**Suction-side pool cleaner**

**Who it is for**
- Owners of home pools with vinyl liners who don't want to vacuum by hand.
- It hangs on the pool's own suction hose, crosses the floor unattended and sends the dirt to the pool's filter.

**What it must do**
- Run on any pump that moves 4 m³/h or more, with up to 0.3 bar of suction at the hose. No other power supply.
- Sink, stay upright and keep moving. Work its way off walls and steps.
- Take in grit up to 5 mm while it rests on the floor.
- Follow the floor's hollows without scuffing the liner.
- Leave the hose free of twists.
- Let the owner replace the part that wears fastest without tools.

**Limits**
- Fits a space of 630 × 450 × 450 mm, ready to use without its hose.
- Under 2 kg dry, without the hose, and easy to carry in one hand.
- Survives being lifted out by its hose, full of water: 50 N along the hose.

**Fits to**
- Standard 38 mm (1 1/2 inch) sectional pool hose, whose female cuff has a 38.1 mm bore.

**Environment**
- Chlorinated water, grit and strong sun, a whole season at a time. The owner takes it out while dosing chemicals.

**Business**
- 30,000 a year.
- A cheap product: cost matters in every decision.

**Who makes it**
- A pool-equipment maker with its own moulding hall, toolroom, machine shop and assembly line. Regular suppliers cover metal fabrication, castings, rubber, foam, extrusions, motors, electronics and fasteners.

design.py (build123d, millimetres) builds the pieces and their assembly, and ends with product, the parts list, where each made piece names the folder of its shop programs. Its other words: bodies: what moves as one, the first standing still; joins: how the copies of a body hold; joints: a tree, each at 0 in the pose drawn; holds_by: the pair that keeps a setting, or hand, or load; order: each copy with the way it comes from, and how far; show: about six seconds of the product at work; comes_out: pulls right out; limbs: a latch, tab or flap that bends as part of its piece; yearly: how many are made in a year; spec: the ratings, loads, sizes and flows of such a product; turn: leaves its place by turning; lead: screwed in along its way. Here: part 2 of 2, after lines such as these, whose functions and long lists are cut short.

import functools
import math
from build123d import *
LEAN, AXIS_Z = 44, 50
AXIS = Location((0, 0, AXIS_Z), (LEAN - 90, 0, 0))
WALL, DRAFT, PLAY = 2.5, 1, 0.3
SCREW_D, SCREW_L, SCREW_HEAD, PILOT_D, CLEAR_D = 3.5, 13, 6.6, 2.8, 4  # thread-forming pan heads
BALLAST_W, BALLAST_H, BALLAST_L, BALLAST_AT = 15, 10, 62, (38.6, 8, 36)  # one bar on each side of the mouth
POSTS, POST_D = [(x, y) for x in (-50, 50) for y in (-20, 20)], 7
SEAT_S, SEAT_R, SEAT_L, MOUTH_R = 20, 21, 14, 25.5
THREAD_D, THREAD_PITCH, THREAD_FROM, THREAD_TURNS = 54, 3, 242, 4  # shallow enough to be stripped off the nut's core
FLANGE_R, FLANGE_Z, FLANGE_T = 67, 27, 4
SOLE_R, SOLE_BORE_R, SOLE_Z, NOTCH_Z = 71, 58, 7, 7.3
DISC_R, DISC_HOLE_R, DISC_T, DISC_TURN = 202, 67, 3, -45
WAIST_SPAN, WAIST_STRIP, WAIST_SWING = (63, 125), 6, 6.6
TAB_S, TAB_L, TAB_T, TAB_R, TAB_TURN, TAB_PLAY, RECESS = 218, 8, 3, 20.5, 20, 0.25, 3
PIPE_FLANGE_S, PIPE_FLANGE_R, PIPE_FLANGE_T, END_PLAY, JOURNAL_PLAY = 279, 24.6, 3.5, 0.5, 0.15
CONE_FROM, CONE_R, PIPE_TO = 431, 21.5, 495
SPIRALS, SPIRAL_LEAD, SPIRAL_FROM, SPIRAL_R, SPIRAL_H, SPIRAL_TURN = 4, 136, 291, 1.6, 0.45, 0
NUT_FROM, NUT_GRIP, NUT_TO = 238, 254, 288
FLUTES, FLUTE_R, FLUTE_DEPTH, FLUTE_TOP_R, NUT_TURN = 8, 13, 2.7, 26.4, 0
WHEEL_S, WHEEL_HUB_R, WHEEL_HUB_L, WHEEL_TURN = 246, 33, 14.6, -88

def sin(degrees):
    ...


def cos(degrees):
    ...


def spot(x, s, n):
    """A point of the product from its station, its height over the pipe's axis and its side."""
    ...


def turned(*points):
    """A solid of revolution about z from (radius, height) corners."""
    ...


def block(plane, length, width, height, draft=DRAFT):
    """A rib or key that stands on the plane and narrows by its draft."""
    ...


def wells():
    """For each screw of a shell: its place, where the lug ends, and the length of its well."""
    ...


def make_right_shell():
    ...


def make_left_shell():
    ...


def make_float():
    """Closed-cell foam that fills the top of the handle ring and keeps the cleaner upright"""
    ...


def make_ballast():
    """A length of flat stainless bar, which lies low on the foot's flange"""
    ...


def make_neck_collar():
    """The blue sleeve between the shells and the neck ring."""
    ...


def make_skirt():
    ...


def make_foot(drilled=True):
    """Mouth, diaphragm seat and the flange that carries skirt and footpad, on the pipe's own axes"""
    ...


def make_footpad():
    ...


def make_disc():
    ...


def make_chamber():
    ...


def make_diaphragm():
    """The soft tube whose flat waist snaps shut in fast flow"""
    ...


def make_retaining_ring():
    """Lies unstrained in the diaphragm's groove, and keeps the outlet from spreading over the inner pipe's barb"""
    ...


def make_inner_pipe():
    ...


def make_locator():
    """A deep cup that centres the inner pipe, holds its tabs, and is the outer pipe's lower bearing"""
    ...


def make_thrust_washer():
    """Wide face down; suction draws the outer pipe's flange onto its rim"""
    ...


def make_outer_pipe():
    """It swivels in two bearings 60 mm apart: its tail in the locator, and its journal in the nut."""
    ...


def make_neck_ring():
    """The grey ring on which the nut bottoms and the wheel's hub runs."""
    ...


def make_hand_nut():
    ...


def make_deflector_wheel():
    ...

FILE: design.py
def make_screw():
    with BuildPart() as screw:
        add(turned((0, -SCREW_L), (0.35, -SCREW_L), (SCREW_D / 2, 2.8 - SCREW_L), (SCREW_D / 2, 0), (SCREW_HEAD / 2, 0), (SCREW_HEAD / 2, 1.7), (2.25, 2.9), (0, 2.9)))
        for angle in (0, 90):
            add(block(Plane((0, 0, 2.9), z_dir=(0, 0, -1)).rotated((0, 0, angle)), 3.8, 1, 1.6, 10), mode=Mode.SUBTRACT)
    return screw.part


if __name__ == "__main__":
    screw, ballast = make_screw(), make_ballast()
    shell_screws = [Location(Plane(spot(way * (x + WALL), s, n), z_dir=(way, 0, 0))) for way in (1, -1) for s, n, x, _ in wells()]
    skirt_screws = [Location((x, y, FLANGE_Z), (180, 0, 0)) for x, y in POSTS]
    assembly = Compound(children=[
        Location() * make_right_shell(),  # Right shell-1
        Location() * make_left_shell(),  # Left shell-1
        Location() * make_float(),  # Float-1
        *[Pos(way * BALLAST_AT[0], *BALLAST_AT[1:]) * ballast for way in (1, -1)],  # Ballast
        Location() * make_skirt(),  # Skirt-1
        AXIS * make_foot(),  # Foot-1
        AXIS * make_chamber(),  # Chamber-1
        Location() * make_footpad(),  # Footpad-1
        Rot(0, 0, DISC_TURN) * make_disc(),  # Disc-1
        AXIS * make_diaphragm(),  # Diaphragm-1
        AXIS * make_retaining_ring(),  # Retaining ring-1
        AXIS * make_inner_pipe(),  # Inner pipe-1
        AXIS * make_locator(),  # Locator-1
        AXIS * make_thrust_washer(),  # Thrust washer-1
        AXIS * Rot(0, 0, SPIRAL_TURN) * make_outer_pipe(),  # Outer pipe-1
        AXIS * make_neck_collar(),  # Neck collar-1
        AXIS * make_neck_ring(),  # Neck ring-1
        AXIS * Rot(0, 0, NUT_TURN) * make_hand_nut(),  # Hand nut-1
        AXIS * Rot(0, 0, WHEEL_TURN) * make_deflector_wheel(),  # Deflector wheel-1
        *[place * screw for place in shell_screws + skirt_screws],  # Screw
    ])

BLUE, GREY = "#1c3cb4 plastic", "#a4a4ac plastic"
ALONG = [0, cos(LEAN), sin(LEAN)]
FAR_AXIS = 100000


def along(mm):
    return [mm * v for v in ALONG]


def made(name, material, finish):
    return {name: {"folder": name.lower().replace(" ", "_"), "material": material, "finish": finish}}


product = {
    "name": "Suction-side pool cleaner",
    "yearly": 30000,
    "pieces": {
        **made("Right shell", "ASA", BLUE),
        **made("Left shell", "ASA", BLUE),
        **made("Float", "foam", "white plastic"),
        **made("Ballast", "stainless steel 316", "stainless steel"),
        **made("Skirt", "ASA", BLUE),
        **made("Foot", "ASA", BLUE),
        **made("Chamber", "ASA", BLUE),
        **made("Footpad", "TPU", "#8c8c94 plastic"),
        **made("Disc", "TPU", "#747484 plastic"),
        **made("Diaphragm", "silicone", "#e6e2c8 plastic"),
        **made("Retaining ring", "PP", "white plastic"),
        **made("Inner pipe", "PP", "#14248c plastic"),
        **made("Locator", "acetal (POM)", GREY),
        **made("Thrust washer", "acetal (POM)", "white plastic"),
        **made("Outer pipe", "PC", "#2c4488 plastic"),
        **made("Neck collar", "ASA", BLUE),
        **made("Neck ring", "acetal (POM)", GREY),
        **made("Hand nut", "acetal (POM)", GREY),
        **made("Deflector wheel", "PP", "#2c48a4 plastic"),
        "Screw": {"bought": "TAPPING 3.5x13", "finish": "stainless steel"},  # grade A4, for pool water
    },
    "bodies": {"body": ["Chamber-1"], "disc": ["Disc-1"], "pipe": ["Outer pipe-1"], "wheel": ["Deflector wheel-1"], "nut": ["Hand nut-1"]},
    "joins": [
        ["Chamber-1", "Foot-1", "glue"],  # solvent cement on the spigot
        ["Neck collar-1", "Chamber-1", "glue"],  # solvent cement on the flange
        ["Footpad-1", "Foot-1", "snap"],
        ["Diaphragm-1", "Foot-1", "press"],  # two sealing ribs in the seat's bore
        ["Diaphragm-1", "Inner pipe-1", "snap"],
        ["Retaining ring-1", "Diaphragm-1", "snap"],
    ],
    "joints": [
        {"name": "disc", "type": "hinge", "on": "body", "moves": "disc", "at": [0, 0, SOLE_Z], "axis": [0, 0, 1]},
        {"name": "nut", "type": "screw", "on": "body", "moves": "nut", "at": list(spot(0, NUT_FROM, 0)), "axis": ALONG,  # undone by hand to change the diaphragm
         "pitch": THREAD_PITCH, "range": [0, 360 * (THREAD_TURNS + 1)], "comes_out": True, "holds_by": ["Hand nut-1", "Neck ring-1"]},
        {"name": "wheel", "type": "hinge", "on": "nut", "moves": "wheel", "at": list(spot(0, WHEEL_S, 0)), "axis": ALONG},
        {"name": "swivel", "type": "hinge", "on": "body", "moves": "pipe", "at": list(spot(0, PIPE_FLANGE_S, 0)), "axis": ALONG},
    ],
    "limbs": [
        {"name": name, "of": "Diaphragm-1", "box": [[-WAIST_STRIP, min(way, 19 * way), WAIST_SPAN[0]], [WAIST_STRIP, max(way, 19 * way), WAIST_SPAN[1]]],
         "at": list(spot(0, WAIST_SPAN[1], -way * 12)), "axis": [way, 0, 0], "range": [-WAIST_SWING, 0]} for name, way in (("upper waist", -1), ("lower waist", 1))],
    "order": [
        {"put": ["Foot-1"]},
        {"put": ["Ballast-1"], "from": [1, 0, 0], "travel": 45},
        {"put": ["Ballast-2"], "from": [-1, 0, 0], "travel": 45},
        {"put": ["Skirt-1"], "from": [0, 0, 1], "travel": 90},
        {"put": [f"Screw-{k}" for k in range(9, 13)], "from": [0, 0, -1], "travel": 25},
        {"put": ["Chamber-1"], "from": ALONG, "travel": 60},
        {"put": ["Right shell-1"], "from": [1, 0, 0], "travel": 100},
        {"put": [f"Screw-{k}" for k in range(1, 5)], "from": [1, 0, 0], "travel": 60},
        {"put": ["Float-1"], "from": [-1, 0, 0], "travel": 100},
        {"put": ["Left shell-1"], "from": [-1, 0, 0], "travel": 100},
        {"put": [f"Screw-{k}" for k in range(5, 9)], "from": [-1, 0, 0], "travel": 60},
        {"put": ["Neck collar-1"], "from": ALONG, "travel": 75},
        {"put": ["Locator-1"], "from": ALONG, "travel": 65},
        {"put": ["Footpad-1"], "from": [0, 0, -1], "travel": 40},
        {"group": "valve", "steps": [
            {"put": ["Diaphragm-1"]},
            {"put": ["Retaining ring-1"], "from": ALONG, "travel": 20},
            {"put": ["Inner pipe-1"], "from": ALONG, "travel": 30}]},
        {"put": ["@valve"], "turn": {"at": list(spot(0, TAB_S, FAR_AXIS)), "axis": [1, 0, 0], "angle": math.degrees((RECESS + 0.1) / FAR_AXIS)},
         "path": [along(0.2), along(-600)], "lead": 360 * 0.2 / TAB_TURN, "at": list(spot(0, TAB_S, 0))},
        {"put": ["Neck ring-1"], "from": ALONG, "travel": 270},
        {"put": ["Thrust washer-1"], "from": ALONG, "travel": 230},
        {"put": ["Outer pipe-1"], "from": ALONG, "travel": 270},
        {"put": ["Deflector wheel-1"], "from": ALONG, "travel": 270},  # packed loose: the owner snaps it on last, over the nut's ribs
        {"put": ["Hand nut-1"], "path": [along((THREAD_TURNS + 1) * THREAD_PITCH), along(260)], "lead": THREAD_PITCH, "at": list(spot(0, NUT_FROM, 0))},
        {"put": ["Disc-1"], "from": [0, 0, -1], "travel": 30},  # stretched over the sole's lip
    ],
    "show": [{"move": {"upper waist": -WAIST_SWING * (k % 2), "lower waist": -WAIST_SWING * (k % 2), "disc": 18 * k, "wheel": -36 * k, "swivel": 24 * k}, "seconds": 0.5, "steady": True} for k in range(1, 13)],
    "spec": {
        "grams": 1700,
        "loads": [{"on": "Outer pipe-1", "newtons": 50, "way": ALONG}],  # lifted out of the pool by its hose, full of water
        "flows": [{"of": "water", "bar": 0.3, "in": list(spot(0, SEAT_S, 0)), "out": list(spot(0, PIPE_TO - 5, 0)), "bore": 15}],  # the 0.3 bar is suction at the hose
    },
}
